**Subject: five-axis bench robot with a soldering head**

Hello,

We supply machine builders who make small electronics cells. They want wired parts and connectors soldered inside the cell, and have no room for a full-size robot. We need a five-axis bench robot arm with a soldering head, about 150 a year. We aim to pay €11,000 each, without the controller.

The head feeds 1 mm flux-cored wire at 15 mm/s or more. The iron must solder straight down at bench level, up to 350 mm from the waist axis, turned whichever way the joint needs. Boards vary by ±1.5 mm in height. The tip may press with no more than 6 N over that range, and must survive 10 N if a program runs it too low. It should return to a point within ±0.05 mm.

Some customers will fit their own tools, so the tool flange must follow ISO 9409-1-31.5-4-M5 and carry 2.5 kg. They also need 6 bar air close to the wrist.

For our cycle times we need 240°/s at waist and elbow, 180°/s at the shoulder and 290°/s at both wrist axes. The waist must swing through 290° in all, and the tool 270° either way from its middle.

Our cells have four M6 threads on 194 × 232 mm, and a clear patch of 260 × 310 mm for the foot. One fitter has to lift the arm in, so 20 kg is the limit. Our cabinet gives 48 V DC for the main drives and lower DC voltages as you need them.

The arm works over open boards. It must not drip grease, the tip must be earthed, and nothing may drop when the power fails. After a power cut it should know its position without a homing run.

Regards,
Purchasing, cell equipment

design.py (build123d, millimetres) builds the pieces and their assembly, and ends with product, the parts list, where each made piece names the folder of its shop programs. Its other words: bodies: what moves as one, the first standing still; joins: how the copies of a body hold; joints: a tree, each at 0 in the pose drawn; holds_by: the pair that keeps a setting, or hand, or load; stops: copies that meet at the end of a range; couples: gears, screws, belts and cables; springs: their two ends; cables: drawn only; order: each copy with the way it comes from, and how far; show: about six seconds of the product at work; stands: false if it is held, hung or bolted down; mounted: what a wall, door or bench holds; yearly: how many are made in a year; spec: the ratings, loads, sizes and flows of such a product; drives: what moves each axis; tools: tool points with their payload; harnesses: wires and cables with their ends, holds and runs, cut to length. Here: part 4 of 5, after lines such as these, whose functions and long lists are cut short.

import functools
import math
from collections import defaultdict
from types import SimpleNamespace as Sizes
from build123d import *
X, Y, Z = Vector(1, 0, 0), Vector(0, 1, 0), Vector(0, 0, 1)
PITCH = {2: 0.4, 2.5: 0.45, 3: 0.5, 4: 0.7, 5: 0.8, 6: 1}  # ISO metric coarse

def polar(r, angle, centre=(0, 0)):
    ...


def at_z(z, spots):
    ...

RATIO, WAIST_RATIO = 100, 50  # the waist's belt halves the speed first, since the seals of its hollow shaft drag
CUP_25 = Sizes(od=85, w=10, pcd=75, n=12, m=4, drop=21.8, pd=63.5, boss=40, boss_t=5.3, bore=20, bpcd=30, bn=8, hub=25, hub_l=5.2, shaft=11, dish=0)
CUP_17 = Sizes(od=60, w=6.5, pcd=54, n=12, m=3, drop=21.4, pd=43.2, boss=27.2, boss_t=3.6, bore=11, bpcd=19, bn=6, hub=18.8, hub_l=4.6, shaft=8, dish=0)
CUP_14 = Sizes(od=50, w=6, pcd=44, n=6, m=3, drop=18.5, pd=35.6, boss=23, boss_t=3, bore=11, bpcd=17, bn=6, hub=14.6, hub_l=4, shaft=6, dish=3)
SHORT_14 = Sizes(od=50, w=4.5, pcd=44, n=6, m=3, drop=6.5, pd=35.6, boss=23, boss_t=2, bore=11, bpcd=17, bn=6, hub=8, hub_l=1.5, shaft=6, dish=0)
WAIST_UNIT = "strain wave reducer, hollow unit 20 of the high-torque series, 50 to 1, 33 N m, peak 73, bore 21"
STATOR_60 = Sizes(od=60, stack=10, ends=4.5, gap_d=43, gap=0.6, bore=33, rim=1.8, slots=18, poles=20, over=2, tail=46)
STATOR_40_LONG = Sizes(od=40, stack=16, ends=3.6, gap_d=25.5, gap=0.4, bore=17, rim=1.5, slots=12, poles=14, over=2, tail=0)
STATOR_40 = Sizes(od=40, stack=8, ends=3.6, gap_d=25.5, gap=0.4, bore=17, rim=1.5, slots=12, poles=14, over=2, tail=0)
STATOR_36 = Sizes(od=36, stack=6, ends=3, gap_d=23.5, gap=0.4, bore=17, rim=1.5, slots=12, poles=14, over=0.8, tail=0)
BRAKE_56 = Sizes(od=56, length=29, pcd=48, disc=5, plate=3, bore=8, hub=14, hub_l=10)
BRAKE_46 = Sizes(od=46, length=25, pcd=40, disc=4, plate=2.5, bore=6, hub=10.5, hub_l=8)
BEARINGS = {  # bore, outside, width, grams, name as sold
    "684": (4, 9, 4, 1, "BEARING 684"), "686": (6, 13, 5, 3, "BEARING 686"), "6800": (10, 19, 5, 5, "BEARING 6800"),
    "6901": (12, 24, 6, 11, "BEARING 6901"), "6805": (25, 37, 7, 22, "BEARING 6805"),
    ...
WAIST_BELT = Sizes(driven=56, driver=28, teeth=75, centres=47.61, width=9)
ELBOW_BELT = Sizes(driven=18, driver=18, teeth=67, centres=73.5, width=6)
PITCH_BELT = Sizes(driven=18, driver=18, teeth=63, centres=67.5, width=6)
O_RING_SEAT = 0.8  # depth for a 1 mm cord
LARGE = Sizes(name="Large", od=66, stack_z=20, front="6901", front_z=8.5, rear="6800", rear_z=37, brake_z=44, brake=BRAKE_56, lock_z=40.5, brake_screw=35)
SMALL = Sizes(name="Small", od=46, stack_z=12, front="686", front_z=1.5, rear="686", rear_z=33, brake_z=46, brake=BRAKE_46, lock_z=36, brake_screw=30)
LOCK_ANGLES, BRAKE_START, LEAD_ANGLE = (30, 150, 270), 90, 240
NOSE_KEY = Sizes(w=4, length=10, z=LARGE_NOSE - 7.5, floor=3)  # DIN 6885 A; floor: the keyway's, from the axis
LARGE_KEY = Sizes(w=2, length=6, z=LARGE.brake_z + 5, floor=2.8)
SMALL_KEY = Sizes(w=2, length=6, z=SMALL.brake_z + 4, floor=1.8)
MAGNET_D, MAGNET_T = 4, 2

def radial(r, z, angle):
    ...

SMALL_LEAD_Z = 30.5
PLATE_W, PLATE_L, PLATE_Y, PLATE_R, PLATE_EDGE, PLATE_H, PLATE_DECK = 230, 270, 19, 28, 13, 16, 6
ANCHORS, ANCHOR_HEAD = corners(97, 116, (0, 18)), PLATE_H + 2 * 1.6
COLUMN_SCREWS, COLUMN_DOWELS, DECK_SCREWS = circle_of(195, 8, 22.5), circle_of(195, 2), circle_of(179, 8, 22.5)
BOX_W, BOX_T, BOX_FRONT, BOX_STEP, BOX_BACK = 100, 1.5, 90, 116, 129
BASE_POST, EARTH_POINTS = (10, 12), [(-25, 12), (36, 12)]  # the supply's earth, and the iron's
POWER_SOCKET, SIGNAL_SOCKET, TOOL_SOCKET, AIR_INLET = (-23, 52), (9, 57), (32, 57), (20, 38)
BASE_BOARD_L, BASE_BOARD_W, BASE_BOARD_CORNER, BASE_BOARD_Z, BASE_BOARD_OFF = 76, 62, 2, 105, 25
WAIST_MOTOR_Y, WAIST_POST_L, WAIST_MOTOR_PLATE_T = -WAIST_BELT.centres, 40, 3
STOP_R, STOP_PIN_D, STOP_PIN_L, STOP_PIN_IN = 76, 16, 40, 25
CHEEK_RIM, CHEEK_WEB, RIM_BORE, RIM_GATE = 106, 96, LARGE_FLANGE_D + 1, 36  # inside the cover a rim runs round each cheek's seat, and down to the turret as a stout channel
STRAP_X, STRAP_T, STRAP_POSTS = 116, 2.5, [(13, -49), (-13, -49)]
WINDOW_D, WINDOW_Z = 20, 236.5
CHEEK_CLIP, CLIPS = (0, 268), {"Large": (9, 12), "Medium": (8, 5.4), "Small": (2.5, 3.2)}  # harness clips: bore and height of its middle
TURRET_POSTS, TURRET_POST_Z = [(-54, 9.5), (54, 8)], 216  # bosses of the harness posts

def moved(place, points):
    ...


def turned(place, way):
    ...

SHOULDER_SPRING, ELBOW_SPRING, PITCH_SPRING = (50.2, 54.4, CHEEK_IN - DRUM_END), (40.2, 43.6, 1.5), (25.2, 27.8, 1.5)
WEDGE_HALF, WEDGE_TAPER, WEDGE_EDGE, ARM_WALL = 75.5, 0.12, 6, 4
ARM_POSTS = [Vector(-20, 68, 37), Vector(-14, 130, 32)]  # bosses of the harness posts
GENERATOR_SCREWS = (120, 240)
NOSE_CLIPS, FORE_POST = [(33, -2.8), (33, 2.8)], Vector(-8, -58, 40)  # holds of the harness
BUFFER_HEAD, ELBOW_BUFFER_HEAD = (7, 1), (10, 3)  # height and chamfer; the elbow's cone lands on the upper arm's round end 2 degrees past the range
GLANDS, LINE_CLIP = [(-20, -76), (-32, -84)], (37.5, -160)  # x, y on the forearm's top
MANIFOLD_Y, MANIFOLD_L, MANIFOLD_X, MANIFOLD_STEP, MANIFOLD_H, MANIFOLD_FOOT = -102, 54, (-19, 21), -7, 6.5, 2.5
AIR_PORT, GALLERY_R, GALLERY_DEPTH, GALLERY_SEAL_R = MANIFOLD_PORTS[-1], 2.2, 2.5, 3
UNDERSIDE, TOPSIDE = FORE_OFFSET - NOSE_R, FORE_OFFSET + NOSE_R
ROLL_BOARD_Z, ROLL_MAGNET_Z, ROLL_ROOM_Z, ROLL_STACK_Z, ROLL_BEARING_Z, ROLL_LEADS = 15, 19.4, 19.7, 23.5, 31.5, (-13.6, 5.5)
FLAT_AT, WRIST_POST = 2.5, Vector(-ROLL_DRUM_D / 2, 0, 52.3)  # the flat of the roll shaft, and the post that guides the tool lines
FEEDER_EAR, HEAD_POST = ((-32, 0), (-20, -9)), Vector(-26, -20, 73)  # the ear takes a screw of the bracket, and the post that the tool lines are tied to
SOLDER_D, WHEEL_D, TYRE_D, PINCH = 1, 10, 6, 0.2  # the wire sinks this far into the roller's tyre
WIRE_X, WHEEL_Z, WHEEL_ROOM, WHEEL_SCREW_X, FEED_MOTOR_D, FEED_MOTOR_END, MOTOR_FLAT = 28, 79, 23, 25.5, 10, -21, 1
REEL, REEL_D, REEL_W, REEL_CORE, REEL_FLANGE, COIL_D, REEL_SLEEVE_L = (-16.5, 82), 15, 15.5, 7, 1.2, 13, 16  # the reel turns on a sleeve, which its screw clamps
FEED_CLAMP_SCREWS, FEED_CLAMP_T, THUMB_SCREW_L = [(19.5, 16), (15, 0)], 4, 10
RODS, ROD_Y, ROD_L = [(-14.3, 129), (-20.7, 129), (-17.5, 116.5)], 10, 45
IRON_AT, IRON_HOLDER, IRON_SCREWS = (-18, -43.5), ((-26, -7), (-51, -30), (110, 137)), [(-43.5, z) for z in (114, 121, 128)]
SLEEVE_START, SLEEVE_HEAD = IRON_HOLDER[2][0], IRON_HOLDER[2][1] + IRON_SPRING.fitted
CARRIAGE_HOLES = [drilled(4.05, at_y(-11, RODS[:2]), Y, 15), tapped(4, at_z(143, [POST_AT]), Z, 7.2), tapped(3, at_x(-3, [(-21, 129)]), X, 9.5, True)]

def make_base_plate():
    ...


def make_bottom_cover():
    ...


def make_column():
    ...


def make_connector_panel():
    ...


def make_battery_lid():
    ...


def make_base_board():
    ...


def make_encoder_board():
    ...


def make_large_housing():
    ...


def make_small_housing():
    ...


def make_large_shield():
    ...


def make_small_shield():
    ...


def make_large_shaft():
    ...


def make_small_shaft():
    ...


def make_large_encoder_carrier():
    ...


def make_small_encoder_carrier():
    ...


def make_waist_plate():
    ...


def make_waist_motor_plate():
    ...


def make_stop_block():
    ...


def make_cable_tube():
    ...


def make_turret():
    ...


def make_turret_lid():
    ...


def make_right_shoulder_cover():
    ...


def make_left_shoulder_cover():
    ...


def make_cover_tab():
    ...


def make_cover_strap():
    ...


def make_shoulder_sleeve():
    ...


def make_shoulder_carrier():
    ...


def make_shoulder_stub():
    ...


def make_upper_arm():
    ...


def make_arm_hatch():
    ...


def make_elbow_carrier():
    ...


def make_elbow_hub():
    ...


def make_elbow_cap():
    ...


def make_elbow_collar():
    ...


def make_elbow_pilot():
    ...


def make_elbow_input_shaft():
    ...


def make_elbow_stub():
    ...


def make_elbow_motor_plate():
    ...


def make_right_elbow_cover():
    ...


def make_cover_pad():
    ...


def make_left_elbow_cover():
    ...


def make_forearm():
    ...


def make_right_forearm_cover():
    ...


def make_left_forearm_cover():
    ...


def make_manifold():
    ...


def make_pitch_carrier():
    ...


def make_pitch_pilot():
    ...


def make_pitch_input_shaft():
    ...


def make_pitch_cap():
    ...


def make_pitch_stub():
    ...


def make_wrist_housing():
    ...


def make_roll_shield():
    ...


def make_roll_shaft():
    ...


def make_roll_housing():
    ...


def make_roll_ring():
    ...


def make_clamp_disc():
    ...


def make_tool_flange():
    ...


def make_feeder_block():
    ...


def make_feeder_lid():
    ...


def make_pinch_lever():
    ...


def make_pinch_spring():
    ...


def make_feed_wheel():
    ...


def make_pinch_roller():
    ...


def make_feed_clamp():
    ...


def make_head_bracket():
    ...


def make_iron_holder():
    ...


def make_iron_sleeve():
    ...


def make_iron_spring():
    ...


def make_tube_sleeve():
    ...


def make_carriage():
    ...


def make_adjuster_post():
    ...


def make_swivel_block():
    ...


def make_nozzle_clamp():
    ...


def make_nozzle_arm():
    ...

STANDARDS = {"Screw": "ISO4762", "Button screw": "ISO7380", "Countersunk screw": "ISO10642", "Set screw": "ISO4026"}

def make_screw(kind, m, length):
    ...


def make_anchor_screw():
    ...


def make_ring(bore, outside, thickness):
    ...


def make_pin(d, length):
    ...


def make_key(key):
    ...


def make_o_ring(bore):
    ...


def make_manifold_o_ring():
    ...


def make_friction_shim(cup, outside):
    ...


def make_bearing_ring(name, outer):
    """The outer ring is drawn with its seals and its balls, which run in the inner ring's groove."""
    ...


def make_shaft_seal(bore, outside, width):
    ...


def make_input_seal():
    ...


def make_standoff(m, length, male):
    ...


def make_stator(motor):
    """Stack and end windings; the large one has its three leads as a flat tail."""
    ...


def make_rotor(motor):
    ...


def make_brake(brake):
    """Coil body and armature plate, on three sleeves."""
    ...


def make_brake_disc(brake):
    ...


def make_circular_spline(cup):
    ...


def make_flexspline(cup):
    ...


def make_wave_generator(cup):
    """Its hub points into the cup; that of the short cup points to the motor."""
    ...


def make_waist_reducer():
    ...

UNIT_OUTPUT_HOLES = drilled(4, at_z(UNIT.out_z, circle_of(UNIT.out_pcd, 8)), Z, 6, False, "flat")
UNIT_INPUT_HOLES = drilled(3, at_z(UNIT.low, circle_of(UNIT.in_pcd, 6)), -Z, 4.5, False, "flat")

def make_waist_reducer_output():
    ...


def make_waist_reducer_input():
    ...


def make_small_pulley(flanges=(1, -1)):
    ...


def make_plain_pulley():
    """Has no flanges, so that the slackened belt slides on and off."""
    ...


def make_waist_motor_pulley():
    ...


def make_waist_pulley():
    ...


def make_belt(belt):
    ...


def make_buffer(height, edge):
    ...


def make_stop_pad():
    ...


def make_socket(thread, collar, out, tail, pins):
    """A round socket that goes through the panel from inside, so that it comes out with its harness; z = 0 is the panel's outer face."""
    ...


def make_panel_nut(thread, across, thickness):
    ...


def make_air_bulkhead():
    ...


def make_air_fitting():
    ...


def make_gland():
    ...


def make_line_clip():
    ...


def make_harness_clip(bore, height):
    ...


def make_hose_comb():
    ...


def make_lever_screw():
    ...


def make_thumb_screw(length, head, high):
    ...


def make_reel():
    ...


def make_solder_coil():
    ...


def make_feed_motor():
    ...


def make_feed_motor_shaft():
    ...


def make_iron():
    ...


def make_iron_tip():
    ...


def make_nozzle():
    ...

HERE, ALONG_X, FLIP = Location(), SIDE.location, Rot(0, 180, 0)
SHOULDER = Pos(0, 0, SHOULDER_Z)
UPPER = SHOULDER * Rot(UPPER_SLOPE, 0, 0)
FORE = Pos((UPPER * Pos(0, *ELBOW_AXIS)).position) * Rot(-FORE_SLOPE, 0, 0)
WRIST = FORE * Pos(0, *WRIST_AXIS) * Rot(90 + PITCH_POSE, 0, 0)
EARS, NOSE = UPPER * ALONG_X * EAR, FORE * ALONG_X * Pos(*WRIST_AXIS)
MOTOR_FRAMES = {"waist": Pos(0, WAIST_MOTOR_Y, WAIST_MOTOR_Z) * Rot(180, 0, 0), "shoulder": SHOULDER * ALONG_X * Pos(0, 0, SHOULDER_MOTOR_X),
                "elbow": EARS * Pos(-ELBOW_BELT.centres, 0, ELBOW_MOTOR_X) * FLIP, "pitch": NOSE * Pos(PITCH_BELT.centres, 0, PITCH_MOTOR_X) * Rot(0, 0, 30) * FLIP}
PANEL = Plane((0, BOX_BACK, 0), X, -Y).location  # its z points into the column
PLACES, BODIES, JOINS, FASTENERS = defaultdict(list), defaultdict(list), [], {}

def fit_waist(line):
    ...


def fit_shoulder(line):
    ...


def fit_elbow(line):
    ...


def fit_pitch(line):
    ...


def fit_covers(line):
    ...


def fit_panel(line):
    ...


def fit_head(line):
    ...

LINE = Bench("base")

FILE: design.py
LINE.several("Base dowel", map(Pos, at_z(PLATE_H - 12, COLUMN_DOWELS)), Z, press=LINE.put("Base plate"))
LINE.put("Base post", Pos(*BASE_POST, PLATE_H), Z)
LINE.several("Earth lock washer", map(Pos, at_z(PLATE_H, EARTH_POINTS)), Z)
LINE.several("Earth screw", map(Pos, at_z(PLATE_H + 0.5 + 0.8, EARTH_POINTS)), Z)
LINE.put("Column", HERE, Z)
LINE.screws("Screw", 6, 20, at_z(6.5, COLUMN_SCREWS), -Z)
for fit in (fit_waist, fit_shoulder, fit_elbow, fit_pitch, fit_head, fit_panel, fit_covers):
    fit(LINE)
LINE.several("Large washer M6", map(Pos, at_z(PLATE_H, ANCHORS)), Z)
LINE.several("Washer M6", map(Pos, at_z(PLATE_H + 1.6, ANCHORS)), Z)
ANCHOR_SCREWS = LINE.several("Anchor screw", map(Pos, at_z(ANCHOR_HEAD, ANCHORS)), Z)


# ---- Wiring but for the two tool lines. The drivers stand in the controller's cabinet, whose two-channel stop cuts the 48, 24 and 12 V rails.
#   48 V 14 A   servo drivers 1 to 3: waist 5.5 A, shoulder 5.5 A, elbow 2.7 A; by the power socket, the Arm harness and each motor's lead
#   24 V 4.3 A  servo drivers 5 and 6: pitch 2.7 A, roll 1.6 A; the same way
#   24 V 1.4 A  four brake outputs, 0.38 A for a large brake and 0.29 A for a small one; the same way
#   5 V 0.5 A   five encoders, each on a screened cable with its RS-485 pair; by the signal socket, the Signal harness, the base board (fuse, 3 V backup cell) and the Arm harness
#   24 V 2 A    iron; 12 V 0.1 A feed motor, with 5 V for its encoder: tool outputs and counter input; by the tool socket, the Arm harness, the tool lines and a plug pair on the head
#   earth       from the power socket to the base plate, and from there on a wire of its own to the iron's tip: 0.2 ohm
# Amps are those without end. The drivers limit a second's peak to 15.4 A at waist and shoulder (MR30: 30 A for so long; socket 23 A), 7.5 A at elbow and pitch (VH and socket: 10 A)
# and 4.8 A at the roll (Nano-Fit: 6 A). Each motor's three phases are twisted, and each screen is crimped in with its GND core, but neither is listed
def at(frame, *point):
    return (frame * Pos(*point)).position


def lead(copy, frame, point, out):
    return {"on": copy, "by": "lead", "at": at(frame, point), "out": turned(frame, out), "fitted_in_place": True}


def tie(copy, frame, point, along):
    return {"tie": copy, "at": at(frame, point), "along": turned(frame, along)}


def clip(size, number=1):
    frame = PLACES[size + " harness clip"][number - 1]
    return {"by": f"{size} harness clip-{number}", "at": at(frame, 0, 0, CLIPS[size][1]), "along": turned(frame, X)}


def panel_end(socket, by, spot):
    return {"on": "Connector panel-1", "drawn": socket, "by": by, "at": at(PANEL, *spot, 9), "out": -Y, "fitted_in_place": True}


def encoder_end(axis):
    return {"board": f"Encoder board-{AXES[axis].board}", "ref": "J1"}


AXES = {"waist": Sizes(n=1, wire="AWG18", amps=5.5, brake=0.38, board=1), "shoulder": Sizes(n=2, wire="AWG18", amps=5.5, brake=0.38, board=2),
        "elbow": Sizes(n=3, wire="AWG22", amps=2.7, brake=0.29, board=3), "pitch": Sizes(n=5, wire="AWG22", amps=2.7, brake=0.29, board=5), "roll": Sizes(n=6, wire="AWG24", amps=1.6, brake=0, board=4)}
PLUGS = {  # inline pairs between the Arm harness and each unit's lead: what the pair lies on, type, frame, place, and the way in which the lead leaves
    "waist": ("Base plate-1", "MR30 3", HERE, (-50, 12, 22), -Y), "waist brake": ("Base plate-1", "JST PH 2", HERE, (-66, 12, 20), -Y),
    "shoulder": ("Turret-1", "MR30 3", SHOULDER, (112.5, -25, -52), Vector(0, -0.28, 0.96)), "shoulder brake": ("Turret-1", "JST PH 2", SHOULDER, (111, 25, -50), Vector(0, 0.28, 0.96)),
    "elbow": ("Upper arm-1", "JST VH 3", UPPER, (30, 105, 32), Y), "elbow brake": ("Upper arm-1", "JST PH 2", UPPER, (16, 105, 32), Y), "elbow encoder": ("Upper arm-1", "JST PH 5", UPPER, (2, 105, 32), Y),
    "pitch": ("Forearm-1", "JST VH 3", FORE, (26, -70, 38), -Y), "pitch brake": ("Forearm-1", "JST ZH 2", FORE, (8, -70, 40), -Y),
    "roll": ("Forearm-1", "Nano-Fit 3", FORE, (-34, -96, -6), -Y), "roll encoder": ("Forearm-1", "JST PH 5", FORE, (-22, -98, -9), -Y),
    "iron": ("Forearm-1", "JST XH 3", FORE, (33, -52, 22), -Y), "feed": ("Forearm-1", "JST PH 6", FORE, (33, -60, 6), -Y)}
PANEL_ON = {"after": "@connector panel", "fitted_in_place": True}
TOOL_LINES = {  # plug pair on the head, its place and the way in which the line leaves it; the side of each post that the line is tied to; net, wire and amps of each core
    "iron": Sizes(by="Nano-Fit 3", at=(0, -29, 84), out=-X, side=1, cores=[("IRON+", "AWG24 brown", 2), ("IRON-", "AWG24 blue", 2), ("PE", "AWG24 green-yellow", 0)]),
    "feed": Sizes(by="JST GH 6", at=(-35, -13, 83), out=-Y, side=-1,
                  cores=[("FEED+", "AWG28 white", 0.1), ("FEED-", "AWG28 grey", 0.1), ("FEED_5V", "AWG28 red", 0.02), ("FEED_GND", "AWG28 black", 0.02),
                         ("FEED_A", "AWG28 green", 0.01), ("FEED_B", "AWG28 yellow", 0.01)])}


def plug(name, on_arm=False):
    copy, by, frame, point, out = PLUGS[name]
    mate = f"{name.capitalize()} lead.plug" if on_arm else f"Arm.{name}"
    return {"on": copy, "by": by, "at": at(frame, point), "out": turned(frame, -out if on_arm else out), "row": turned(frame, X), "mates": mate, "fitted_in_place": True}


def phase_wires(axis, start, end, first=1):
    return [[f"{net}{AXES[axis].n}", f"{start}.{first + k}", f"{end}.{k + 1}", f"{AXES[axis].wire} PTFE flex {colour}", AXES[axis].amps] for k, (net, colour) in enumerate(zip("UVW", ("red", "white", "black")))]


def brake_wires(axis, start, end, first=1):
    return [[f"BRAKE{AXES[axis].n}{pole}", f"{start}.{first + k}", f"{end}.{k + 1}", f"AWG26 PTFE flex {colour}", AXES[axis].brake] for k, (pole, colour) in enumerate(zip("+-", ("yellow", "blue"))) if AXES[axis].brake]


def encoder_cores(axis, pins=range(1, 6), at_encoder=True):
    pair = [f"{line}{AXES[axis].n}" + (f">{line}" if at_encoder else "") for line in "AB"]
    return [[net, str(pin), str(k), colour, 0.05] for k, (net, colour, pin) in enumerate(zip(("+5V", "GND", *pair, "VBAT"), ("red", "black", "green", "white", "orange"), pins), 1)]


def encoder_cable(axis, start, end, *more):
    return {"kind": "5x0.08 screened robot cable", "d": 2.5, "from": start, "to": end, "cores": encoder_cores(axis, *more)}


def tool_wires(name, start, end, first=1):
    return [[net, f"{start}.{first + k}", f"{end}.{k + 1}", wire + " PTFE flex", amps] for k, (net, wire, amps) in enumerate(TOOL_LINES[name].cores)]


def unit_lead(name, after, end, run, wires=(), **more):
    return {"name": name.capitalize() + " lead", "after": after, "ends": {"unit": end, "plug": plug(name)}, "runs": [["unit", *run, "plug"]], "wires": wires, **more}


def motor_lead(axis, stator, start, out, length, *points):
    frame = MOTOR_FRAMES[axis]
    return unit_lead(axis, f"@{axis} motor", lead(stator, frame, start, out), [length, *moved(frame, points)], phase_wires(axis, "unit", "plug"))


def brake_lead(axis, copy, brake, angle, length):
    side = Vector(*polar(1, angle))
    return unit_lead(axis + " brake", f"@{axis} motor", lead(copy, MOTOR_FRAMES[axis], side * brake.od / 2 + Z * 68, side), [length], brake_wires(axis, "unit", "plug"))


def wrist_lead(name, end, number, inside, outside, wires):
    """The pitch stub is too tight for a screened cable: motor and encoder cross it as two twisted leads, each in its own clip."""
    via = ["unit", inside, at(NOSE, 0, 0, -24), at(NOSE, 6, 0, -41), "nose", outside, at(FORE, -47.5, -122, 10), "plug"]
    harness = unit_lead(name, "Roll stator-1", end, [], wires, holds={"nose": {**clip("Small", number), "after": ARM_LAID}}, runs=[{"via": via, "cover": "twisted"}])
    harness["ends"]["plug"]["after"] = ARM_LAID
    return harness


def head_plug(name, mate, sense):
    pair = TOOL_LINES[name]
    return {"on": "Feeder block-1", "by": pair.by, "at": at(WRIST, pair.at), "out": turned(WRIST, pair.out * sense), "row": turned(WRIST, Z), "mates": f"{name.capitalize()} {mate}"}


def pigtail(name, end, length, *route):
    """A unit's own lead, by which it is changed at the head."""
    return {"name": name.capitalize() + " pigtail", "after": HEAD_ON, "ends": {"unit": end, "plug": head_plug(name, "lead.unit", -1)},
            "runs": [{"via": ["unit", length, *moved(WRIST, route), "plug"], "cover": "sleeve"}], "wires": tool_wires(name, "unit", "plug")}


def tool_line(name, gland, lengths, roll_loop, pitch_loop):
    """In a glass-fibre sleeve, tied to head, wrist and forearm: one loop serves the roll and one the pitch, and neither reaches the iron's tip."""
    aside, (head, roll, pitch, top, inside) = 3.2 * TOOL_LINES[name].side, lengths
    holds = {"head": tie("Line clip-3", WRIST, HEAD_POST + (aside, -5.5, 0), Vector(0.4, 0.6, 0.7)), "wrist": tie("Line clip-2", WRIST, WRIST_POST + (-6.2, 0, aside), Vector(0.3, -1, 0)),
             "forearm": tie("Line clip-1", FORE, (LINE_CLIP[0] + aside, LINE_CLIP[1], TOPSIDE + 5.5), Y),
             "gland": {"by": f"Gland-{gland + 1}", "at": at(FORE, *GLANDS[gland], TOPSIDE + 3), "along": turned(FORE, Z)}}
    via = ["unit", head, "head", roll, *moved(WRIST, roll_loop), "wrist", pitch, *moved(WRIST, pitch_loop), "forearm", top, "gland", inside, "plug"]
    return unit_lead(name, HEAD_ON, head_plug(name, "pigtail.plug", 1), [], tool_wires(name, "unit", "plug"), holds=holds, runs=[{"via": via, "cover": "sleeve"}])


def braided(*via):
    return {"via": list(via), "cover": "braid"}


ARM_LAID, HEAD_ON = "Pitch belt-1", "Screw M3x10-1"
LARGE_LEADS = (*polar(29.1, LEAD_ANGLE), LARGE.stack_z + STATOR_60.tail)
HARNESSES = [
    {"name": "Arm", "after": ARM_LAID,
     "ends": {
         "power": {**panel_end("Power socket-1", "M23 24", POWER_SOCKET), "amps": 10, **PANEL_ON},
         "tool": {**panel_end("Tool socket-1", "M12 8", TOOL_SOCKET), **PANEL_ON},
         "board": {"board": "Base board-1", "ref": "J3", **PANEL_ON},
         "inlet": {"on": "Air bulkhead-1", "by": "fitting", "at": at(PANEL, *AIR_INLET, 12), "out": -Y},
         **{name: {"on": f"Earth screw-{k + 1}", "by": "ring M4", "at": (*EARTH_POINTS[k], PLATE_H + 0.5), "out": Y} for k, name in enumerate(("earth", "tip earth"))},
         "manifold": {"on": "Air fitting-1", "by": "fitting", "at": at(FORE, AIR_PORT[0], MANIFOLD_Y + AIR_PORT[1], UNDERSIDE + ARM_WALL + 15), "out": turned(FORE, Z)},
         "shoulder encoder": encoder_end("shoulder"), "pitch encoder": encoder_end("pitch"), **{name: plug(name, on_arm=True) for name in PLUGS}},
     "holds": {
         "fan": {"at": (0, 62, 36), "along": -Y},
         "base": tie("Base post-1", HERE, (4.3, 5.2, 50), Z),
         "turret left": tie("Tie post-1", HERE, (TURRET_POSTS[0][0], 0.8, 231), -X), "turret right": tie("Tie post-2", HERE, (TURRET_POSTS[1][0], 2, 231), X),
         "cheek left": clip("Large"), "cheek right": {"at": (96, 0, WINDOW_Z), "along": X},
         "drum": tie("Tie post-3", UPPER, ARM_POSTS[0] - (8, 0, 15), Y), "wedge": tie("Tie post-4", UPPER, ARM_POSTS[1] - (8, 0, 15), Y),
         "ear": clip("Medium"),
         "hub": tie("Tie post-5", FORE, FORE_POST - (7.6, 0, 15), -Y)},
     "runs": [
         ["power", 75, "fan"], ["tool", 80, "fan"], ["board", 100, "fan"], ["inlet", 62, "fan"], ["tip earth", 70, "fan"], ["power", 122, "waist"], ["power", 130, "waist brake"], ["power", 115, "earth"],
         ["fan", 75, (3, 28, 26), "base"], braided("base", 240, (0, 0, 130), (0, 0, 205), (-12, 0, 229), "turret left"), ["turret left", 80, (-85, 0, WINDOW_Z), "cheek left"],
         braided("cheek left", 180, at(SHOULDER, -98, 0, -8), at(SHOULDER, -70, 0, 0), at(UPPER, -40, 10, 0), "drum"), ["drum", 65, "wedge", 110, at(EARS, -76, 0, -50), "ear"],
         braided("ear", 150, at(EARS, -10, 0, -66), at(EARS, 0, 0, -45), at(FORE, -22, -8, 0), "hub"), ["hub", 79, at(FORE, -8, -82, 27), at(FORE, 10, -95, 24), "manifold"],
         ["turret left", 160, (-66, -10, 233), (-45, -24, 228), (20, -20, 228), "turret right", 44, "cheek right", 40, "shoulder"], ["cheek right", 46, "shoulder brake"],
         ["cheek right", 82, at(SHOULDER, 108, 0, -50), "shoulder encoder"],
         ["drum", 75, "elbow"], ["drum", 64, "elbow brake"], ["drum", 52, "elbow encoder"],
         ["hub", 55, "pitch"], ["hub", 35, "pitch brake"], ["hub", 60, "iron"], ["hub", 65, "feed"], ["hub", 60, "roll"], ["hub", 58, "roll encoder"], ["hub", 95, at(FORE, -43, -110, 2), "pitch encoder"]],
     "wires": [
         *[wire for k, axis in enumerate(AXES) for wire in phase_wires(axis, "power", axis, 3 * k + 1) + brake_wires(axis, "power", axis + " brake", 2 * k + 16)],
         ["PE", "power.24", "earth.1", "AWG18 PTFE green-yellow"], ["PE", "tip earth.1", "iron.3", "AWG24 PTFE flex green-yellow"],
         *tool_wires("iron", "tool", "iron")[:2], *tool_wires("feed", "tool", "feed", 3)],
     "cables": [{"kind": "PU hose 3x2", "d": 3, "from": "inlet", "to": "manifold"},
                *[encoder_cable(axis, "board", axis + " encoder", (k, k + 4, 11 + 2 * k, 12 + 2 * k, k + 8), axis + " encoder" not in PLUGS) for k, axis in enumerate(AXES) if k]]},
    motor_lead("waist", "Large stator-1", LARGE_LEADS, Z, 78), brake_lead("waist", "Large brake-1", BRAKE_56, 215, 85),
    motor_lead("shoulder", "Large stator-2", LARGE_LEADS, Z, 34), brake_lead("shoulder", "Large brake-2", BRAKE_56, 315, 38),
    motor_lead("elbow", "Elbow stator-1", (-18.5, 0, SMALL_LEAD_Z), -X, 115), brake_lead("elbow", "Small brake-1", BRAKE_46, 180, 120),
    motor_lead("pitch", "Pitch stator-1", (-15, 0, SMALL.stack_z + STATOR_40.stack + STATOR_40.ends), Z, 70, (-22, 0, SMALL_LEAD_Z)), brake_lead("pitch", "Small brake-2", BRAKE_46, 180, 70),
    unit_lead("elbow encoder", "Elbow motor plate-1", encoder_end("elbow"), [135], cables=[encoder_cable("elbow", "plug", "unit")],
              ends={"unit": encoder_end("elbow"), "plug": {**plug("elbow encoder"), "after": ARM_LAID}}),
    wrist_lead("roll", lead("Roll stator-1", WRIST, (*ROLL_LEADS, ROLL_STACK_Z - STATOR_36.ends), -Z), 1, 75, 85, phase_wires("roll", "unit", "plug")),
    wrist_lead("roll encoder", encoder_end("roll"), 2, 70, 98, [[net, f"plug.{a}", f"unit.{b}", "AWG28 PTFE flex " + colour, amps] for net, a, b, colour, amps in encoder_cores("roll")]),
    {"name": "Waist encoder", "after": "@waist drive", "ends": {"board": {"board": "Base board-1", "ref": "J2", **PANEL_ON}, "encoder": encoder_end("waist")},
     "holds": {"post": tie("Base post-1", HERE, (BASE_POST[0] + 5.3, BASE_POST[1], 33), -Y)}, "runs": [["board", 120, "post", 62, "encoder"]], "cables": [encoder_cable("waist", "board", "encoder")]},
    {"name": "Signal", "after": "Base board-1", "ends": {"socket": panel_end("Signal socket-1", "M12 12", SIGNAL_SOCKET), "board": {"board": "Base board-1", "ref": "J1"}},
     "runs": [{"via": ["socket", 50, "board"], "cover": "twisted"}],
     "wires": [[net, f"socket.{k}", f"board.{k}", f"AWG26 PTFE {colour}", 0.25]
               for k, (net, colour) in enumerate([("VIN", "red"), ("GND", "black"), *[(f"{line}{axis.n}", colour) for axis in AXES.values() for line, colour in zip("AB", ("green", "white"))]], 1)]},
    pigtail("iron", lead("Iron-1", WRIST, (*IRON_AT, SLEEVE_START), -Z), 78, (-12, -47, 94), (6, -47, 83), (16, -37, 82)),
    pigtail("feed", lead("Feed motor-1", WRIST, (FEED_MOTOR_END, 0, WHEEL_Z), -X), 24),
    tool_line("iron", 0, (26, 315, 262, 128, 80), [(-20, -40, 60), (-25, -80, 55), (-50, -105, 35), (-62, -60, 48), (-34, -22, 56)], [(-57, 7, 36), (-56, -14, -52), (-20, 1, -74), (15, -21, -60)]),
    tool_line("feed", 1, (20, 315, 272, 124, 100), [(-28, -40, 60), (-30, -80, 50), (-52, -100, 33), (-66, -58, 46), (-34, -22, 49)], [(-56, 10, 34), (-58, -10, -68), (-15, 0, -77), (12, -23, -62)]),
]
SOLDER_TUBE = [(-18, 32, 176), (-16, 50, 164), (-10, 61, 147), (-3, 64, 135), (10, 62, 111), (20, 60, 90), (27, 42, 75)]  # in the wrist's frame


def placed(name, piece):
    return [place * piece for place in PLACES[name]]


if __name__ == "__main__":
    assembly = Compound(children=[
        *placed("Base plate", make_base_plate()),  # Base plate
        *placed("Base dowel", make_pin(6, 20)),  # Base dowel
        *placed("Base post", make_standoff(4, 40, male=True)),  # Base post
        *placed("Earth lock washer", make_ring(4.3, 8, 0.5)),  # Earth lock washer
        *placed("Earth screw", make_screw("Screw", 4, 8)),  # Earth screw
        *placed("Column", make_column()),  # Column
        *placed("Screw M6x20", make_screw("Screw", 6, 20)),  # Screw M6x20
        *placed("Waist plate", make_waist_plate()),  # Waist plate
        *placed("Waist reducer", make_waist_reducer()),  # Waist reducer
        *placed("Waist reducer output", make_waist_reducer_output()),  # Waist reducer output
        *placed("Waist reducer input", make_waist_reducer_input()),  # Waist reducer input
        *placed("Screw M3x14", make_screw("Screw", 3, 14)),  # Screw M3x14
        *placed("Waist pulley", make_waist_pulley()),  # Waist pulley
        *placed("Screw M3x16", make_screw("Screw", 3, 16)),  # Screw M3x16
        *placed("Stop block", make_stop_block()),  # Stop block
        *placed("Stop pad", make_stop_pad()),  # Stop pad
        *placed("Buffer", make_buffer(*BUFFER_HEAD)),  # Buffer
        *placed("Motor standoff", make_standoff(4, WAIST_POST_L, male=False)),  # Motor standoff
        *placed("Button screw M4x12", make_screw("Button screw", 4, 12)),  # Button screw M4x12
        *placed("Large housing", make_large_housing()),  # Large housing
        *placed("Bearing 6901 inner ring", make_bearing_ring("6901", outer=False)),  # Bearing 6901 inner ring
        *placed("Bearing 6901 outer ring", make_bearing_ring("6901", outer=True)),  # Bearing 6901 outer ring
        *placed("Large stator", make_stator(STATOR_60)),  # Large stator
        *placed("Large shaft", make_large_shaft()),  # Large shaft
        *placed("Large rotor", make_rotor(STATOR_60)),  # Large rotor
        *placed("Encoder magnet", make_pin(MAGNET_D, MAGNET_T)),  # Encoder magnet
        *placed("Large shield", make_large_shield()),  # Large shield
        *placed("Bearing 6800 inner ring", make_bearing_ring("6800", outer=False)),  # Bearing 6800 inner ring
        *placed("Bearing 6800 outer ring", make_bearing_ring("6800", outer=True)),  # Bearing 6800 outer ring
        *placed("Countersunk screw M2.5x6", make_screw("Countersunk screw", 2.5, 6)),  # Countersunk screw M2.5x6
        *placed("Brake key", make_key(LARGE_KEY)),  # Brake key
        *placed("Large brake disc", make_brake_disc(BRAKE_56)),  # Large brake disc
        *placed("Large brake", make_brake(BRAKE_56)),  # Large brake
        *placed("Large encoder carrier", make_large_encoder_carrier()),  # Large encoder carrier
        *placed("Screw M3x35", make_screw("Screw", 3, 35)),  # Screw M3x35
        *placed("Encoder board", make_encoder_board()),  # Encoder board
        *placed("Screw M2x5", make_screw("Screw", 2, 5)),  # Screw M2x5
        *placed("Motor seal", make_shaft_seal(12, 22, 7)),  # Motor seal
        *placed("Shaft key", make_key(NOSE_KEY)),  # Shaft key
        *placed("Waist motor plate", make_waist_motor_plate()),  # Waist motor plate
        *placed("Button screw M4x10", make_screw("Button screw", 4, 10)),  # Button screw M4x10
        *placed("Waist motor pulley", make_waist_motor_pulley()),  # Waist motor pulley
        *placed("End washer", make_ring(4.3, 15, 1.2)),  # End washer
        *placed("Button screw M4x8", make_screw("Button screw", 4, 8)),  # Button screw M4x8
        *placed("Waist belt", make_belt(WAIST_BELT)),  # Waist belt
        *placed("Screw M5x16", make_screw("Screw", 5, 16)),  # Screw M5x16
        *placed("Turret", make_turret()),  # Turret

        *placed("Stop pin", make_pin(STOP_PIN_D, STOP_PIN_L)),  # Stop pin
        *placed("Large harness clip", make_harness_clip(*CLIPS["Large"])),  # Large harness clip
        *placed("Tie post", make_standoff(4, 20, male=True)),  # Tie post
        *placed("Screw M4x12", make_screw("Screw", 4, 12)),  # Screw M4x12
        *placed("Cable tube", make_cable_tube()),  # Cable tube
        *placed("Screw M2x6", make_screw("Screw", 2, 6)),  # Screw M2x6
        *placed("Upper arm", make_upper_arm()),  # Upper arm
        *placed("Medium harness clip", make_harness_clip(*CLIPS["Medium"])),  # Medium harness clip
        *placed("Bearing 6814 inner ring", make_bearing_ring("6814", outer=False)),  # Bearing 6814 inner ring
        *placed("Bearing 6814 outer ring", make_bearing_ring("6814", outer=True)),  # Bearing 6814 outer ring
        *placed("Shoulder shim", make_friction_shim(CUP_25, CUP_25.boss)),  # Shoulder shim
        *placed("Shoulder flexspline", make_flexspline(CUP_25)),  # Shoulder flexspline
        *placed("Shoulder carrier", make_shoulder_carrier()),  # Shoulder carrier
        *placed("Shoulder circular spline", make_circular_spline(CUP_25)),  # Shoulder circular spline
        *placed("Shoulder O-ring", make_o_ring(67)),  # Shoulder O-ring
        *placed("Shoulder sleeve", make_shoulder_sleeve()),  # Shoulder sleeve
        *placed("Pilot O-ring", make_o_ring(LARGE.od + O_RING_SEAT - 1)),  # Pilot O-ring
        *placed("Shoulder wave generator", make_wave_generator(CUP_25)),  # Shoulder wave generator
        *placed("Screw M4x80", make_screw("Screw", 4, 80)),  # Screw M4x80
        *placed("Bearing 6810 inner ring", make_bearing_ring("6810", outer=False)),  # Bearing 6810 inner ring
        *placed("Bearing 6810 outer ring", make_bearing_ring("6810", outer=True)),  # Bearing 6810 outer ring
        *placed("Shoulder stub", make_shoulder_stub()),  # Shoulder stub
        *placed("Shoulder wave spring", make_ring(*SHOULDER_SPRING)),  # Shoulder wave spring
        *placed("Screw M4x8", make_screw("Screw", 4, 8)),  # Screw M4x8
        *placed("Cover post", make_standoff(4, STRAP_X - CHEEK_WEB, male=True)),  # Cover post
        *placed("Forearm", make_forearm()),  # Forearm
        *placed("Small harness clip", make_harness_clip(*CLIPS["Small"])),  # Small harness clip
        *placed("Elbow buffer", make_buffer(*ELBOW_BUFFER_HEAD)),  # Elbow buffer
        *placed("Gland", make_gland()),  # Gland
        *placed("Line clip", make_line_clip()),  # Line clip
        *placed("Air fitting", make_air_fitting()),  # Air fitting
        *placed("Manifold O-ring", make_manifold_o_ring()),  # Manifold O-ring
        *placed("Manifold", make_manifold()),  # Manifold
        *placed("Hose comb", make_hose_comb()),  # Hose comb
        *placed("Countersunk screw M2x6", make_screw("Countersunk screw", 2, 6)),  # Countersunk screw M2x6
        *placed("Countersunk screw M2x10", make_screw("Countersunk screw", 2, 10)),  # Countersunk screw M2x10
        *placed("Set screw M3x4", make_screw("Set screw", 3, 4)),  # Set screw M3x4
        *placed("Elbow shim", make_friction_shim(CUP_17, 24.5)),  # Elbow shim
        *placed("Elbow hub", make_elbow_hub()),  # Elbow hub
        *placed("Bearing 684 inner ring", make_bearing_ring("684", outer=False)),  # Bearing 684 inner ring
        *placed("Bearing 684 outer ring", make_bearing_ring("684", outer=True)),  # Bearing 684 outer ring
        *placed("Bearing 6808 inner ring", make_bearing_ring("6808", outer=False)),  # Bearing 6808 inner ring
        *placed("Bearing 6808 outer ring", make_bearing_ring("6808", outer=True)),  # Bearing 6808 outer ring
        *placed("Elbow carrier", make_elbow_carrier()),  # Elbow carrier
        *placed("Elbow seal", make_shaft_seal(25, 32, 4)),  # Elbow seal
        *placed("Elbow collar", make_elbow_collar()),  # Elbow collar
        *placed("Elbow stub", make_elbow_stub()),  # Elbow stub
        *placed("Elbow wave spring", make_ring(*ELBOW_SPRING)),  # Elbow wave spring
        *placed("Elbow pilot", make_elbow_pilot()),  # Elbow pilot
        *placed("Elbow flexspline", make_flexspline(CUP_17)),  # Elbow flexspline
        *placed("Screw M3x20", make_screw("Screw", 3, 20)),  # Screw M3x20
        *placed("Elbow circular spline", make_circular_spline(CUP_17)),  # Elbow circular spline
        *placed("Elbow input shaft", make_elbow_input_shaft()),  # Elbow input shaft
        *placed("Hub key", make_key(SMALL_KEY)),  # Hub key
        *placed("Elbow wave generator", make_wave_generator(CUP_17)),  # Elbow wave generator
        *placed("Elbow O-ring", make_o_ring(46)),  # Elbow O-ring
        *placed("Elbow cap", make_elbow_cap()),  # Elbow cap
        *placed("Input seal", make_input_seal()),  # Input seal
        *placed("Bearing 686 inner ring", make_bearing_ring("686", outer=False)),  # Bearing 686 inner ring
        *placed("Bearing 686 outer ring", make_bearing_ring("686", outer=True)),  # Bearing 686 outer ring
        *placed("Button screw M3x22", make_screw("Button screw", 3, 22)),  # Button screw M3x22
        *placed("Plain pulley", make_plain_pulley()),  # Plain pulley
        *placed("Set screw M3x3", make_screw("Set screw", 3, 3)),  # Set screw M3x3
        *placed("Small housing", make_small_housing()),  # Small housing
        *placed("Elbow stator", make_stator(STATOR_40_LONG)),  # Elbow stator
        *placed("Lead grommet", make_ring(3.2, 4.6, 2.6)),  # Lead grommet
        *placed("Small shaft", make_small_shaft()),  # Small shaft
        *placed("Elbow rotor", make_rotor(STATOR_40_LONG)),  # Elbow rotor
        *placed("Small shield", make_small_shield()),  # Small shield
        *placed("Small brake disc", make_brake_disc(BRAKE_46)),  # Small brake disc
        *placed("Small brake", make_brake(BRAKE_46)),  # Small brake
        *placed("Small encoder carrier", make_small_encoder_carrier()),  # Small encoder carrier
        *placed("Screw M3x30", make_screw("Screw", 3, 30)),  # Screw M3x30
        *placed("Elbow motor plate", make_elbow_motor_plate()),  # Elbow motor plate
        *placed("Countersunk screw M3x10", make_screw("Countersunk screw", 3, 10)),  # Countersunk screw M3x10
        *placed("Small pulley", make_small_pulley()),  # Small pulley
        *placed("Elbow belt", make_belt(ELBOW_BELT)),  # Elbow belt
        *placed("Button screw M3x10", make_screw("Button screw", 3, 10)),  # Button screw M3x10
        *placed("Wrist housing", make_wrist_housing()),  # Wrist housing
        *placed("Roll stator", make_stator(STATOR_36)),  # Roll stator
        *placed("Set screw M3x8", make_screw("Set screw", 3, 8)),  # Set screw M3x8
        *placed("Roll shaft", make_roll_shaft()),  # Roll shaft
        *placed("Roll shield", make_roll_shield()),  # Roll shield
        *placed("Roll rotor", make_rotor(STATOR_36)),  # Roll rotor
        *placed("Bearing MR126 inner ring", make_bearing_ring("MR126", outer=False)),  # Bearing MR126 inner ring
        *placed("Bearing MR126 outer ring", make_bearing_ring("MR126", outer=True)),  # Bearing MR126 outer ring
        *placed("Pitch O-ring", make_o_ring(37)),  # Pitch O-ring
        *placed("Roll circular spline", make_circular_spline(SHORT_14)),  # Roll circular spline
        *placed("Roll wave generator", make_wave_generator(SHORT_14)),  # Roll wave generator
        *placed("Washer M3", make_ring(3.2, 7, 0.5)),  # Washer M3
        *placed("Button screw M3x6", make_screw("Button screw", 3, 6)),  # Button screw M3x6
        *placed("Roll housing", make_roll_housing()),  # Roll housing
        *placed("Bearing RB2508 inner ring", make_bearing_ring("RB2508", outer=False)),  # Bearing RB2508 inner ring
        *placed("Bearing RB2508 outer ring", make_bearing_ring("RB2508", outer=True)),  # Bearing RB2508 outer ring
        *placed("Roll ring", make_roll_ring()),  # Roll ring
        *placed("Tool flange", make_tool_flange()),  # Tool flange
        *placed("Clamp disc", make_clamp_disc()),  # Clamp disc
        *placed("Roll dowel", make_pin(2.5, 8)),  # Roll dowel
        *placed("Roll shim", make_friction_shim(SHORT_14, SHORT_14.boss)),  # Roll shim
        *placed("Button screw M3x12", make_screw("Button screw", 3, 12)),  # Button screw M3x12
        *placed("Roll flexspline", make_flexspline(SHORT_14)),  # Roll flexspline
        *placed("Button screw M3x8", make_screw("Button screw", 3, 8)),  # Button screw M3x8
        *placed("Screw M2.5x10", make_screw("Screw", 2.5, 10)),  # Screw M2.5x10
        *placed("Bearing 6708 inner ring", make_bearing_ring("6708", outer=False)),  # Bearing 6708 inner ring
        *placed("Bearing 6708 outer ring", make_bearing_ring("6708", outer=True)),  # Bearing 6708 outer ring
        *placed("Bearing 6805 inner ring", make_bearing_ring("6805", outer=False)),  # Bearing 6805 inner ring
        *placed("Bearing 6805 outer ring", make_bearing_ring("6805", outer=True)),  # Bearing 6805 outer ring
        *placed("Pitch carrier", make_pitch_carrier()),  # Pitch carrier
        *placed("Pitch stub", make_pitch_stub()),  # Pitch stub
        *placed("Pitch wave spring", make_ring(*PITCH_SPRING)),  # Pitch wave spring
        *placed("Pitch pilot", make_pitch_pilot()),  # Pitch pilot
        *placed("Pitch shim", make_friction_shim(CUP_14, CUP_14.boss)),  # Pitch shim
        *placed("Pitch flexspline", make_flexspline(CUP_14)),  # Pitch flexspline
        *placed("Screw M3x8", make_screw("Screw", 3, 8)),  # Screw M3x8
        *placed("Pitch circular spline", make_circular_spline(CUP_14)),  # Pitch circular spline
        *placed("Pitch input shaft", make_pitch_input_shaft()),  # Pitch input shaft
        *placed("Pitch wave generator", make_wave_generator(CUP_14)),  # Pitch wave generator
        *placed("Pitch cap", make_pitch_cap()),  # Pitch cap
        *placed("Button screw M3x14", make_screw("Button screw", 3, 14)),  # Button screw M3x14
        *placed("Pitch stator", make_stator(STATOR_40)),  # Pitch stator
        *placed("Pitch rotor", make_rotor(STATOR_40)),  # Pitch rotor
        *placed("Pitch belt", make_belt(PITCH_BELT)),  # Pitch belt
        *placed("Flange dowel", make_pin(5, 12)),  # Flange dowel
        *placed("Feeder block", make_feeder_block()),  # Feeder block
        *placed("Bracket dowel", make_pin(3, 10)),  # Bracket dowel
        *placed("Feed motor", make_feed_motor()),  # Feed motor
        *placed("Feed motor shaft", make_feed_motor_shaft()),  # Feed motor shaft
        *placed("Feed wheel", make_feed_wheel()),  # Feed wheel
        *placed("Set screw M2.5x3", make_screw("Set screw", 2.5, 3)),  # Set screw M2.5x3
        *placed("Pinch roller", make_pinch_roller()),  # Pinch roller
        *placed("Pinch tyre", make_ring(4, TYRE_D, 7)),  # Pinch tyre
        *placed("Feeder lid", make_feeder_lid()),  # Feeder lid
        *placed("Pinch lever", make_pinch_lever()),  # Pinch lever
        *placed("Roller pin", make_pin(2.5, 12)),  # Roller pin
        *placed("Lever screw", make_lever_screw()),  # Lever screw
        *placed("Pinch spring", make_pinch_spring()),  # Pinch spring
        *placed("Countersunk screw M2x8", make_screw("Countersunk screw", 2, 8)),  # Countersunk screw M2x8
        *placed("Reel sleeve", make_ring(3.2, 5, REEL_SLEEVE_L)),  # Reel sleeve
        *placed("Reel", make_reel()),  # Reel
        *placed("Solder coil", make_solder_coil()),  # Solder coil
        *placed("Reel screw", make_thumb_screw(20, 7, 9)),  # Reel screw
        *placed("Screw M5x12", make_screw("Screw", 5, 12)),  # Screw M5x12
        *placed("Feed clamp", make_feed_clamp()),  # Feed clamp
        *placed("Thumb screw", make_thumb_screw(THUMB_SCREW_L, 12, 7.5)),  # Thumb screw
        *placed("Head bracket", make_head_bracket()),  # Head bracket
        *placed("Screw M2x4", make_screw("Screw", 2, 4)),  # Screw M2x4
        *placed("Screw M3x10", make_screw("Screw", 3, 10)),  # Screw M3x10
        *placed("Slide rod", make_pin(4, ROD_L)),  # Slide rod
        *placed("Carriage", make_carriage()),  # Carriage
        *placed("Set screw M3x10", make_screw("Set screw", 3, 10)),  # Set screw M3x10
        *placed("Iron holder", make_iron_holder()),  # Iron holder
        *placed("Iron", make_iron()),  # Iron
        *placed("Iron tip", make_iron_tip()),  # Iron tip
        *placed("Iron sleeve", make_iron_sleeve()),  # Iron sleeve
        *placed("Iron spring", make_iron_spring()),  # Iron spring
        *placed("Button screw M2.5x6", make_screw("Button screw", 2.5, 6)),  # Button screw M2.5x6
        *placed("Adjuster post", make_adjuster_post()),  # Adjuster post
        *placed("Swivel block", make_swivel_block()),  # Swivel block
        *placed("Nozzle arm", make_nozzle_arm()),  # Nozzle arm
        *placed("Nozzle clamp", make_nozzle_clamp()),  # Nozzle clamp
        *placed("Nozzle", make_nozzle()),  # Nozzle
        *placed("Tube sleeve", make_tube_sleeve()),  # Tube sleeve
        *placed("Connector panel", make_connector_panel()),  # Connector panel
        *placed("Power socket", make_socket(32, 36, 14, 9, 24)),  # Power socket
        *placed("Panel nut M32", make_panel_nut(32, 36, 3)),  # Panel nut M32
        *placed("Signal socket", make_socket(16, 19, 11, 9, 12)),  # Signal socket
        *placed("Panel nut M16", make_panel_nut(16, 19, 3)),  # Panel nut M16
        *placed("Tool socket", make_socket(16, 19, 11, 9, 8)),  # Tool socket
        *placed("Air bulkhead", make_air_bulkhead()),  # Air bulkhead
        *placed("Panel nut M10", make_panel_nut(10, 13, 3)),  # Panel nut M10
        *placed("Board standoff", make_ring(3, 4.2, BASE_BOARD_OFF)),  # Board standoff
        *placed("Base board", make_base_board()),  # Base board
        *placed("Battery lid", make_battery_lid()),  # Battery lid
        *placed("Cover strap", make_cover_strap()),  # Cover strap
        *placed("Right shoulder cover", make_right_shoulder_cover()),  # Right shoulder cover
        *placed("Cover tab", make_cover_tab()),  # Cover tab
        *placed("Screw M2x14", make_screw("Screw", 2, 14)),  # Screw M2x14
        *placed("Button screw M2.5x12", make_screw("Button screw", 2.5, 12)),  # Button screw M2.5x12
        *placed("Right elbow cover", make_right_elbow_cover()),  # Right elbow cover
        *placed("Right forearm cover", make_right_forearm_cover()),  # Right forearm cover
        *placed("Left shoulder cover", make_left_shoulder_cover()),  # Left shoulder cover
        *placed("Left elbow cover", make_left_elbow_cover()),  # Left elbow cover
        *placed("Left forearm cover", make_left_forearm_cover()),  # Left forearm cover
        *placed("Cover pad", make_cover_pad()),  # Cover pad
        *placed("Screw M2x3", make_screw("Screw", 2, 3)),  # Screw M2x3
        *placed("Button screw M2.5x4", make_screw("Button screw", 2.5, 4)),  # Button screw M2.5x4
        *placed("Turret lid", make_turret_lid()),  # Turret lid
        *placed("Bottom cover", make_bottom_cover()),  # Bottom cover
        *placed("Arm hatch", make_arm_hatch()),  # Arm hatch
        *placed("Large washer M6", make_ring(6.4, 18, 1.6)),  # Large washer M6
        *placed("Washer M6", make_ring(6.4, 12, 1.6)),  # Washer M6
        *placed("Anchor screw", make_anchor_screw()),  # Anchor screw
    ])

PAINT, BLACK_PAINT, BRIGHT = "#c9c5c0 paint", "black paint", "aluminium"
CAST, BAR, HARD_BAR, STEEL, STAINLESS, SHEET = "aluminium A356", "aluminium 6061-T6", "aluminium 7075-T6", "steel C45", "stainless steel 303", "steel DC01"


def made(material, finish, *names):
    return {name: {"folder": name.lower().replace(" ", "_"), "material": material, "finish": finish} for name in names}


def bought(name, material, grams, finish=None, **more):
    return {"bought": name, "material": material, "finish": finish or material, "grams": grams, **more}


def thread(male, d, start, end, pitch=None):
    return {"male": male, "d": d, "pitch": pitch or PITCH[d], "from": Vector(start), "to": Vector(end)}


def threads_of(row):
    return [thread(False, row.d, p, p - row.out * row.depth) for p in row.points]


def cup_set(axis, cup, name, *grams):
    name = f"strain wave reducer, {name}"
    screws = [thread(False, 3, *(radial(d / 2, -cup.hub_l / 2, a)[0][0] for d in (cup.hub, cup.shaft))) for a in GENERATOR_SCREWS if cup in (CUP_17, CUP_14)]
    return {f"{axis} circular spline": bought(name, "steel", grams[0]), f"{axis} flexspline": bought(name, "steel", grams[1]), f"{axis} wave generator": bought(name, "steel", grams[2], threads=screws)}


def pair(first, second, name, grams, finishes=("steel", "steel")):
    return {piece: bought(name, "steel", g, finish) for piece, g, finish in zip((first, second), grams, finishes)}


def hinge(name, on, moves, frame, span=None):
    return {"name": name, "type": "hinge", "on": on, "moves": moves, "at": frame.position, "axis": turned(frame, Z), **({"range": span} if span else {})}


def reduction(axis, shaft, fast, slow, ratio=RATIO):
    return {"follows": f"{axis} {shaft}", "drive": axis, "ratio": -ratio, "between": [fast, slow], "unit": True}


def belt_stage(axis, driver, driven):
    return {"follows": axis + " rotor", "drive": axis + " input", "between": [driver, driven], "belt": axis.capitalize() + " belt-1"}


def drive(joint, by, rated, peak, speed, brake=True):
    return {"joint": joint, "by": by, "rated": rated, "peak": peak, "speed": speed, "brake": brake}


def on_tool(point, way=None):
    return ["tool", at(WRIST, point), *([turned(WRIST, way)] if way else [])]


product = {
    "name": "Five-axis bench robot with a soldering head",
    "yearly": 150,
    "pieces": {
        **made(CAST, PAINT, "Base plate", "Column", "Turret", "Upper arm", "Forearm"),
        **made(BAR, PAINT, "Right elbow cover", "Left elbow cover", "Right forearm cover", "Left forearm cover", "Cover tab", "Wrist housing", "Roll housing", "Roll ring", "Elbow collar", "Manifold"),
        **made(HARD_BAR, PAINT, "Elbow carrier"),
        **made("PA12", PAINT, "Right shoulder cover", "Left shoulder cover"),
        **made("aluminium 5052-H32", PAINT, "Turret lid", "Arm hatch", "Cover pad"),
        **made("aluminium 5052-H32", BRIGHT, "Bottom cover"),
        **made(SHEET, BLACK_PAINT, "Connector panel", "Battery lid"),
        **made(SHEET, "zinc steel", "Waist motor plate", "Cover strap"),
        **made(BAR, BRIGHT, "Waist plate", "Large housing", "Small housing", "Large encoder carrier", "Small encoder carrier", "Shoulder sleeve", "Elbow motor plate", "Elbow cap", "Pitch cap", "Roll shield",
               "Feeder block", "Feeder lid", "Pinch lever", "Feed clamp", "Head bracket", "Iron holder", "Carriage"),
        **made(BAR, "black anodised", "Swivel block", "Nozzle clamp", "Tube sleeve"),
        **made(HARD_BAR, BRIGHT, "Shoulder carrier", "Shoulder stub", "Elbow stub", "Pitch carrier", "Pitch stub"),
        **made(STEEL, "steel", "Large shield", "Small shield", "Elbow hub", "Elbow input shaft", "Pitch input shaft", "Elbow pilot", "Pitch pilot", "Clamp disc", "Stop block"),
        **made("spring steel", "steel", "Iron spring", "Pinch spring"),
        **made(STAINLESS, "stainless steel", "Large shaft", "Small shaft", "Roll shaft", "Tool flange", "Feed wheel", "Pinch roller", "Iron sleeve"),
        **made("stainless steel 304", "stainless steel", "Nozzle arm"),
        **made("acetal (POM)", "white plastic", "Cable tube"),
        **made("FR4", "green plastic", "Encoder board", "Base board"),
        "Carriage": {**made(BAR, BRIGHT, "Carriage")["Carriage"], "threads": threads_of(CARRIAGE_HOLES[1])},
        "Adjuster post": {**made(STAINLESS, "stainless steel", "Adjuster post")["Adjuster post"], "threads": [thread(True, 4, (0, 0, 137), (0, 0, 142))]},
        # Screws are of class 10.9 and go in with thread locker, which also seals the air plugs and the holes that open into grease.
        **{name: {"bought": f"{STANDARDS[kind]} M{m}x{length}", "finish": "blackened steel" if kind == "Set screw" or (m, length) == (2, 6) else "zinc steel"} for name, (kind, m, length) in FASTENERS.items()},
        **{f"Bearing {size} {ring} ring": {"bought": name} if name.startswith("BEARING") else bought(name, "steel", round(grams * share, 1))
           for size, (*_, grams, name) in BEARINGS.items() for ring, share in (("inner", 0.25), ("outer", 0.75))},
        **{name: {"bought": sold} for name, sold in (
            ("Earth screw", "ISO4762 M4x8"), ("Base dowel", "ISO2338 6x20"), ("Flange dowel", "ISO2338 5x12"),
            ("Washer M3", "ISO7089 M3"), ("Washer M6", "ISO7089 M6"), ("Board standoff", f"STANDOFF M3x{BASE_BOARD_OFF}"), ("Bracket dowel", "ISO2338 3x10"),
            ("Shoulder O-ring", "ORING 67x1"), ("Pilot O-ring", "ORING 66x1"), ("Elbow O-ring", "ORING 46x1"), ("Pitch O-ring", "ORING 37x1"))},
        "Encoder magnet": bought("sensor magnet, disc 4 x 2, neodymium N42SH, diametrally magnetised", "neodymium", 0.2, "chrome"),  # about 70 mT across the sensor
        "Stop pin": bought("hardened dowel pin 16 m6 x 40, steel, ISO 8734", "hardened steel", 63, "steel"),
        "Stop pad": bought("urethane bumper pad 22 x 16 x 8, 90 Shore A", "rubber", 3.4, "black rubber"),
        "Roller pin": bought("hardened dowel pin 2.5 m6 x 12, steel, ISO 8734", "hardened steel", 0.5, "steel"),
        "Roll dowel": bought("hardened dowel pin 2.5 m6 x 8, steel, ISO 8734", "hardened steel", 0.3, "steel"),
        "Lever screw": bought("shoulder screw 3 x 5, M2, stainless", "stainless steel", 0.6, threads=[thread(True, 2, (0, 0, -5), (0, 0, -9))]),
        **{f"{axis} wave spring": bought(f"wave spring washer of flat wire, {turns}, {size[1]} x {size[0]}, free height 3, {force} N at {size[2]}", "spring steel", grams, "steel", flexible=True)
           for axis, size, turns, force, grams in (("Shoulder", SHOULDER_SPRING, "one turn", 150, 2.6), ("Elbow", ELBOW_SPRING, "one turn", 100, 1.3), ("Pitch", PITCH_SPRING, "two turns crest to crest", 60, 0.9))},
        "Slide rod": bought("hardened dowel pin 4 m6 x 45, steel, DIN 6325", "hardened steel", 4.4, "steel"),
        "Manifold O-ring": bought("O-ring 14.5 x 1, NBR 70, laid in an oval seat", "rubber NBR", 0.05, "black rubber"),
        "Shoulder shim": bought("diamond friction shim for a size 25 cup", "steel", 1),
        "Elbow shim": bought("diamond friction shim for a size 17 cup", "steel", 0.4),
        "Pitch shim": bought("diamond friction shim for a size 14 cup", "steel", 0.3),
        "Roll shim": bought("diamond friction shim for a short size 14 cup", "steel", 0.3),
        **cup_set("Shoulder", CUP_25, "cup set of size 25 with the hub inward, ratio 100, 67 N m", 200, 80, 140),
        **cup_set("Elbow", CUP_17, "cup set of size 17 with the hub inward, ratio 100, 24 N m", 75, 30, 45),
        **cup_set("Pitch", CUP_14, "cup set of size 14 with the hub inward, ratio 100, 7.8 N m", 45, 18, 27),
        **cup_set("Roll", SHORT_14, "short cup set of size 14, ratio 100, 5.4 N m", 32, 10, 18),
        "Waist reducer": bought(WAIST_UNIT, "steel", 938),
        "Waist reducer output": bought(WAIST_UNIT, "steel", 276, threads=threads_of(UNIT_OUTPUT_HOLES)),
        "Waist reducer input": bought(WAIST_UNIT, "steel", 120, threads=threads_of(UNIT_INPUT_HOLES)),
        **pair("Large stator", "Large rotor", "frameless torque motor 60 x 10, bore 33, 0.5 N m, 48 V 5.5 A", (138, 54), ("copper", "steel")),
        **pair("Elbow stator", "Elbow rotor", "frameless torque motor 40 x 16, bore 17, 0.2 N m, 48 V 2.7 A", (100, 38), ("copper", "steel")),
        **pair("Pitch stator", "Pitch rotor", "frameless torque motor 40 x 8, bore 17, 0.1 N m, 24 V 2.7 A", (60, 22), ("copper", "steel")),
        **pair("Roll stator", "Roll rotor", "frameless torque motor 36 x 6, bore 17, 0.06 N m, 24 V 1.6 A", (38, 11), ("copper", "steel")),
        **pair("Large brake", "Large brake disc", "spring-applied brake 1 N m, 24 V, bore 8, 56 x 29", (305, 25), ("blackened steel", "steel")),
        **pair("Small brake", "Small brake disc", "spring-applied brake 0.5 N m, 24 V, bore 6, 46 x 25", (177, 13), ("blackened steel", "steel")),
        **pair("Feed motor", "Feed motor shaft", "planetary gear motor 10 mm with two-channel encoder, 256 to 1, 12 V 0.1 A, 0.1 N m", (17, 1)),
        **pair("Iron", "Iron tip", "soldering iron cartridge 24 V 48 W, self-regulating, earthed tip", (30, 1), ("stainless steel", "blackened steel")),
        "Waist belt": bought("timing belt HTD 225-3M, 9 wide", "rubber", 5, "black rubber", flexible=True),
        "Elbow belt": bought("timing belt HTD 201-3M, 6 wide", "rubber", 3, "black rubber", flexible=True),
        "Pitch belt": bought("timing belt HTD 189-3M, 6 wide", "rubber", 3, "black rubber", flexible=True),
        "Waist pulley": bought("timing pulley HTD 3M, 56 teeth, 9 mm belt, bore 21, six holes", "aluminium", 57),
        "Waist motor pulley": bought("timing pulley HTD 3M, 28 teeth, 9 mm belt, bore 11, keyway", "aluminium", 15),
        **{name: bought(f"timing pulley HTD 3M, 18 teeth, 6 mm belt, bore 6, keyway, {form}", "aluminium", 3.5, threads=[thread(False, 3, (7, 0, 0), (3, 0, 0))])
           for name, form in (("Small pulley", "two flanges"), ("Plain pulley", "no flanges"))},
        "Shaft key": bought("parallel key DIN6885 A 4 x 4 x 10, steel C45", "steel", 1.2),
        "Brake key": bought("parallel key DIN6885 A 2 x 2 x 6, steel C45", "steel", 0.2),
        "Hub key": bought("parallel key DIN6885 A 2 x 2 x 6, C45", "steel", 0.2),
        "End washer": bought("large washer 4.3 x 15 x 1.2, zinc steel", "steel", 1.5),
        "Large washer M6": bought("large washer ISO7093 M6, 18 x 1.6", "stainless steel", 2.8),
        "Motor seal": bought("rotary shaft seal 12 x 22 x 7, type A, nbr", "rubber NBR", 4, "black rubber"),
        "Input seal": bought("rotary shaft seal 6 x 10 x 2, type G, nbr", "rubber NBR", 0.2, "black rubber"),
        "Elbow seal": bought("rotary shaft seal 25 x 32 x 4, type G, nbr", "rubber NBR", 3, "black rubber"),
        "Motor standoff": bought("hexagon standoff M4 x 40, 7 across flats, steel", "steel", 11, threads=[thread(False, 4, (0, 0, z), (0, 0, z + 10)) for z in (0, WAIST_POST_L - 10)]),
        "Cover post": bought("male-female hexagon standoff M4 x 20 + 7, 7 across flats, steel", "steel", 6, threads=[thread(True, 4, (0, 0, 0), (0, 0, -7)), thread(False, 4, (0, 0, 20), (0, 0, 10))]),
        "Base post": bought("male-female hexagon standoff M4 x 40 + 7, 7 across flats, brass", "brass", 13, threads=[thread(True, 4, (0, 0, 0), (0, 0, -7))]),
        "Tie post": bought("male-female hexagon standoff M4 x 20 + 7, 7 across flats, brass", "brass", 6, threads=[thread(True, 4, (0, 0, 0), (0, 0, -7))]),
        "Buffer": bought("stopper bolt M5, steel head 10 x 7 coated with urethane", "steel", 4, PAINT, threads=[thread(True, 5, (0, 0, 0), (0, 0, -5))]),
        "Elbow buffer": bought("stopper bolt M5, coned steel head 10 x 10 coated with urethane", "steel", 5.5, PAINT, threads=[thread(True, 5, (0, 0, 0), (0, 0, -5))]),
        "Power socket": bought("circular power connector, rear mounting, M32, 250 V, 24 contacts: 6 of 23 A and 18 of 10 A", "aluminium", 55, threads=[thread(True, 32, (0, 0, -BOX_T), (0, 0, 4.5), 1)]),
        "Panel nut M32": bought("panel nut M32 x 1", "brass", 8, "steel", threads=[thread(False, 32, (0, 0, 0), (0, 0, 3), 1)]),
        "Signal socket": bought("M12 panel socket, A-coded, 12 contacts, rear mounting, 30 V 1.5 A", "brass", 15, "steel", threads=[thread(True, 16, (0, 0, -BOX_T), (0, 0, 4.5), 1.5)]),
        "Tool socket": bought("M12 panel socket, A-coded, 8 contacts, rear mounting, 30 V 2 A", "brass", 15, "steel", threads=[thread(True, 16, (0, 0, -BOX_T), (0, 0, 4.5), 1.5)]),
        "Panel nut M16": bought("panel nut M16 x 1.5", "brass", 3, "steel", threads=[thread(False, 16, (0, 0, 0), (0, 0, 3), 1.5)]),
        "Air bulkhead": bought("push-in bulkhead union for 3 mm hose, M10 x 1", "brass", 9, "steel", threads=[thread(True, 10, (0, 0, 0), (0, 0, -12), 1)]),
        "Panel nut M10": bought("panel nut M10 x 1", "brass", 2, "steel", threads=[thread(False, 10, (0, 0, 0), (0, 0, 3), 1)]),
        "Air fitting": bought("push-in fitting M5 for 3 mm hose", "brass", 4, "steel", threads=[thread(True, 5, (0, 0, 0), (0, 0, -3.5))]),
        "Gland": bought("miniature cable gland M6, brass, for 2 to 3.4 mm", "brass", 3, "steel", threads=[thread(True, 6, (0, 0, 0), (0, 0, -5))]),
        "Line clip": bought("cable tie post M3, nickel-plated brass", "brass", 1.5, "steel", threads=[thread(True, 3, (0, 0, 0), (0, 0, -5))]),
        **{size + " harness clip": bought(f"push-mount cable clip {bore} mm for a 3 mm hole, nylon", "nylon", 0.3, "white plastic") for size, (bore, _) in CLIPS.items()},
        "Lead grommet": bought("silicone grommet sleeve 3.2 x 4.6", "silicone", 0.1, "black rubber"),
        "Earth lock washer": bought("toothed lock washer DIN6797 A 4.3, zinc steel", "steel", 0.2),
        "Anchor screw": bought("socket head anchor screw, 6 x 30, stainless, drawn down to the bench", "stainless steel", 8),
        "Hose comb": bought("self-adhesive hose comb, five ways", "nylon", 1, "black plastic"),
        "Thumb screw": bought("knurled thumb screw M3 x 10, with collar, head 12 x 7.5", "stainless steel", 4, threads=[thread(True, 3, (0, 0, 0), (0, 0, -THUMB_SCREW_L))]),
        "Reel screw": bought("knurled thumb screw M3 x 20, plastic head", "steel", 2, "black plastic", threads=[thread(True, 3, (0, 0, 0), (0, 0, -20))]),
        "Nozzle": bought("solder guide needle 2.5 x 45, bore 1.2, coned entry", "stainless steel", 1.3),
        "Reel": bought("spool of flux-cored solder wire 1 mm", "PS", 0.6, "#8fce7a plastic"),
        "Solder coil": bought("spool of flux-cored solder wire 1 mm", "tin", 7, "stainless steel"),
        "Reel sleeve": bought("round spacer M3 x 16, bore 3.2, outside 5, brass", "brass", 1.6),
        "Pinch tyre": bought("urethane rubber tube 4 x 6 x 7, 90 Shore A", "rubber", 0.13, "white plastic"),
    },
    "bodies": dict(BODIES),
    "joins": JOINS,
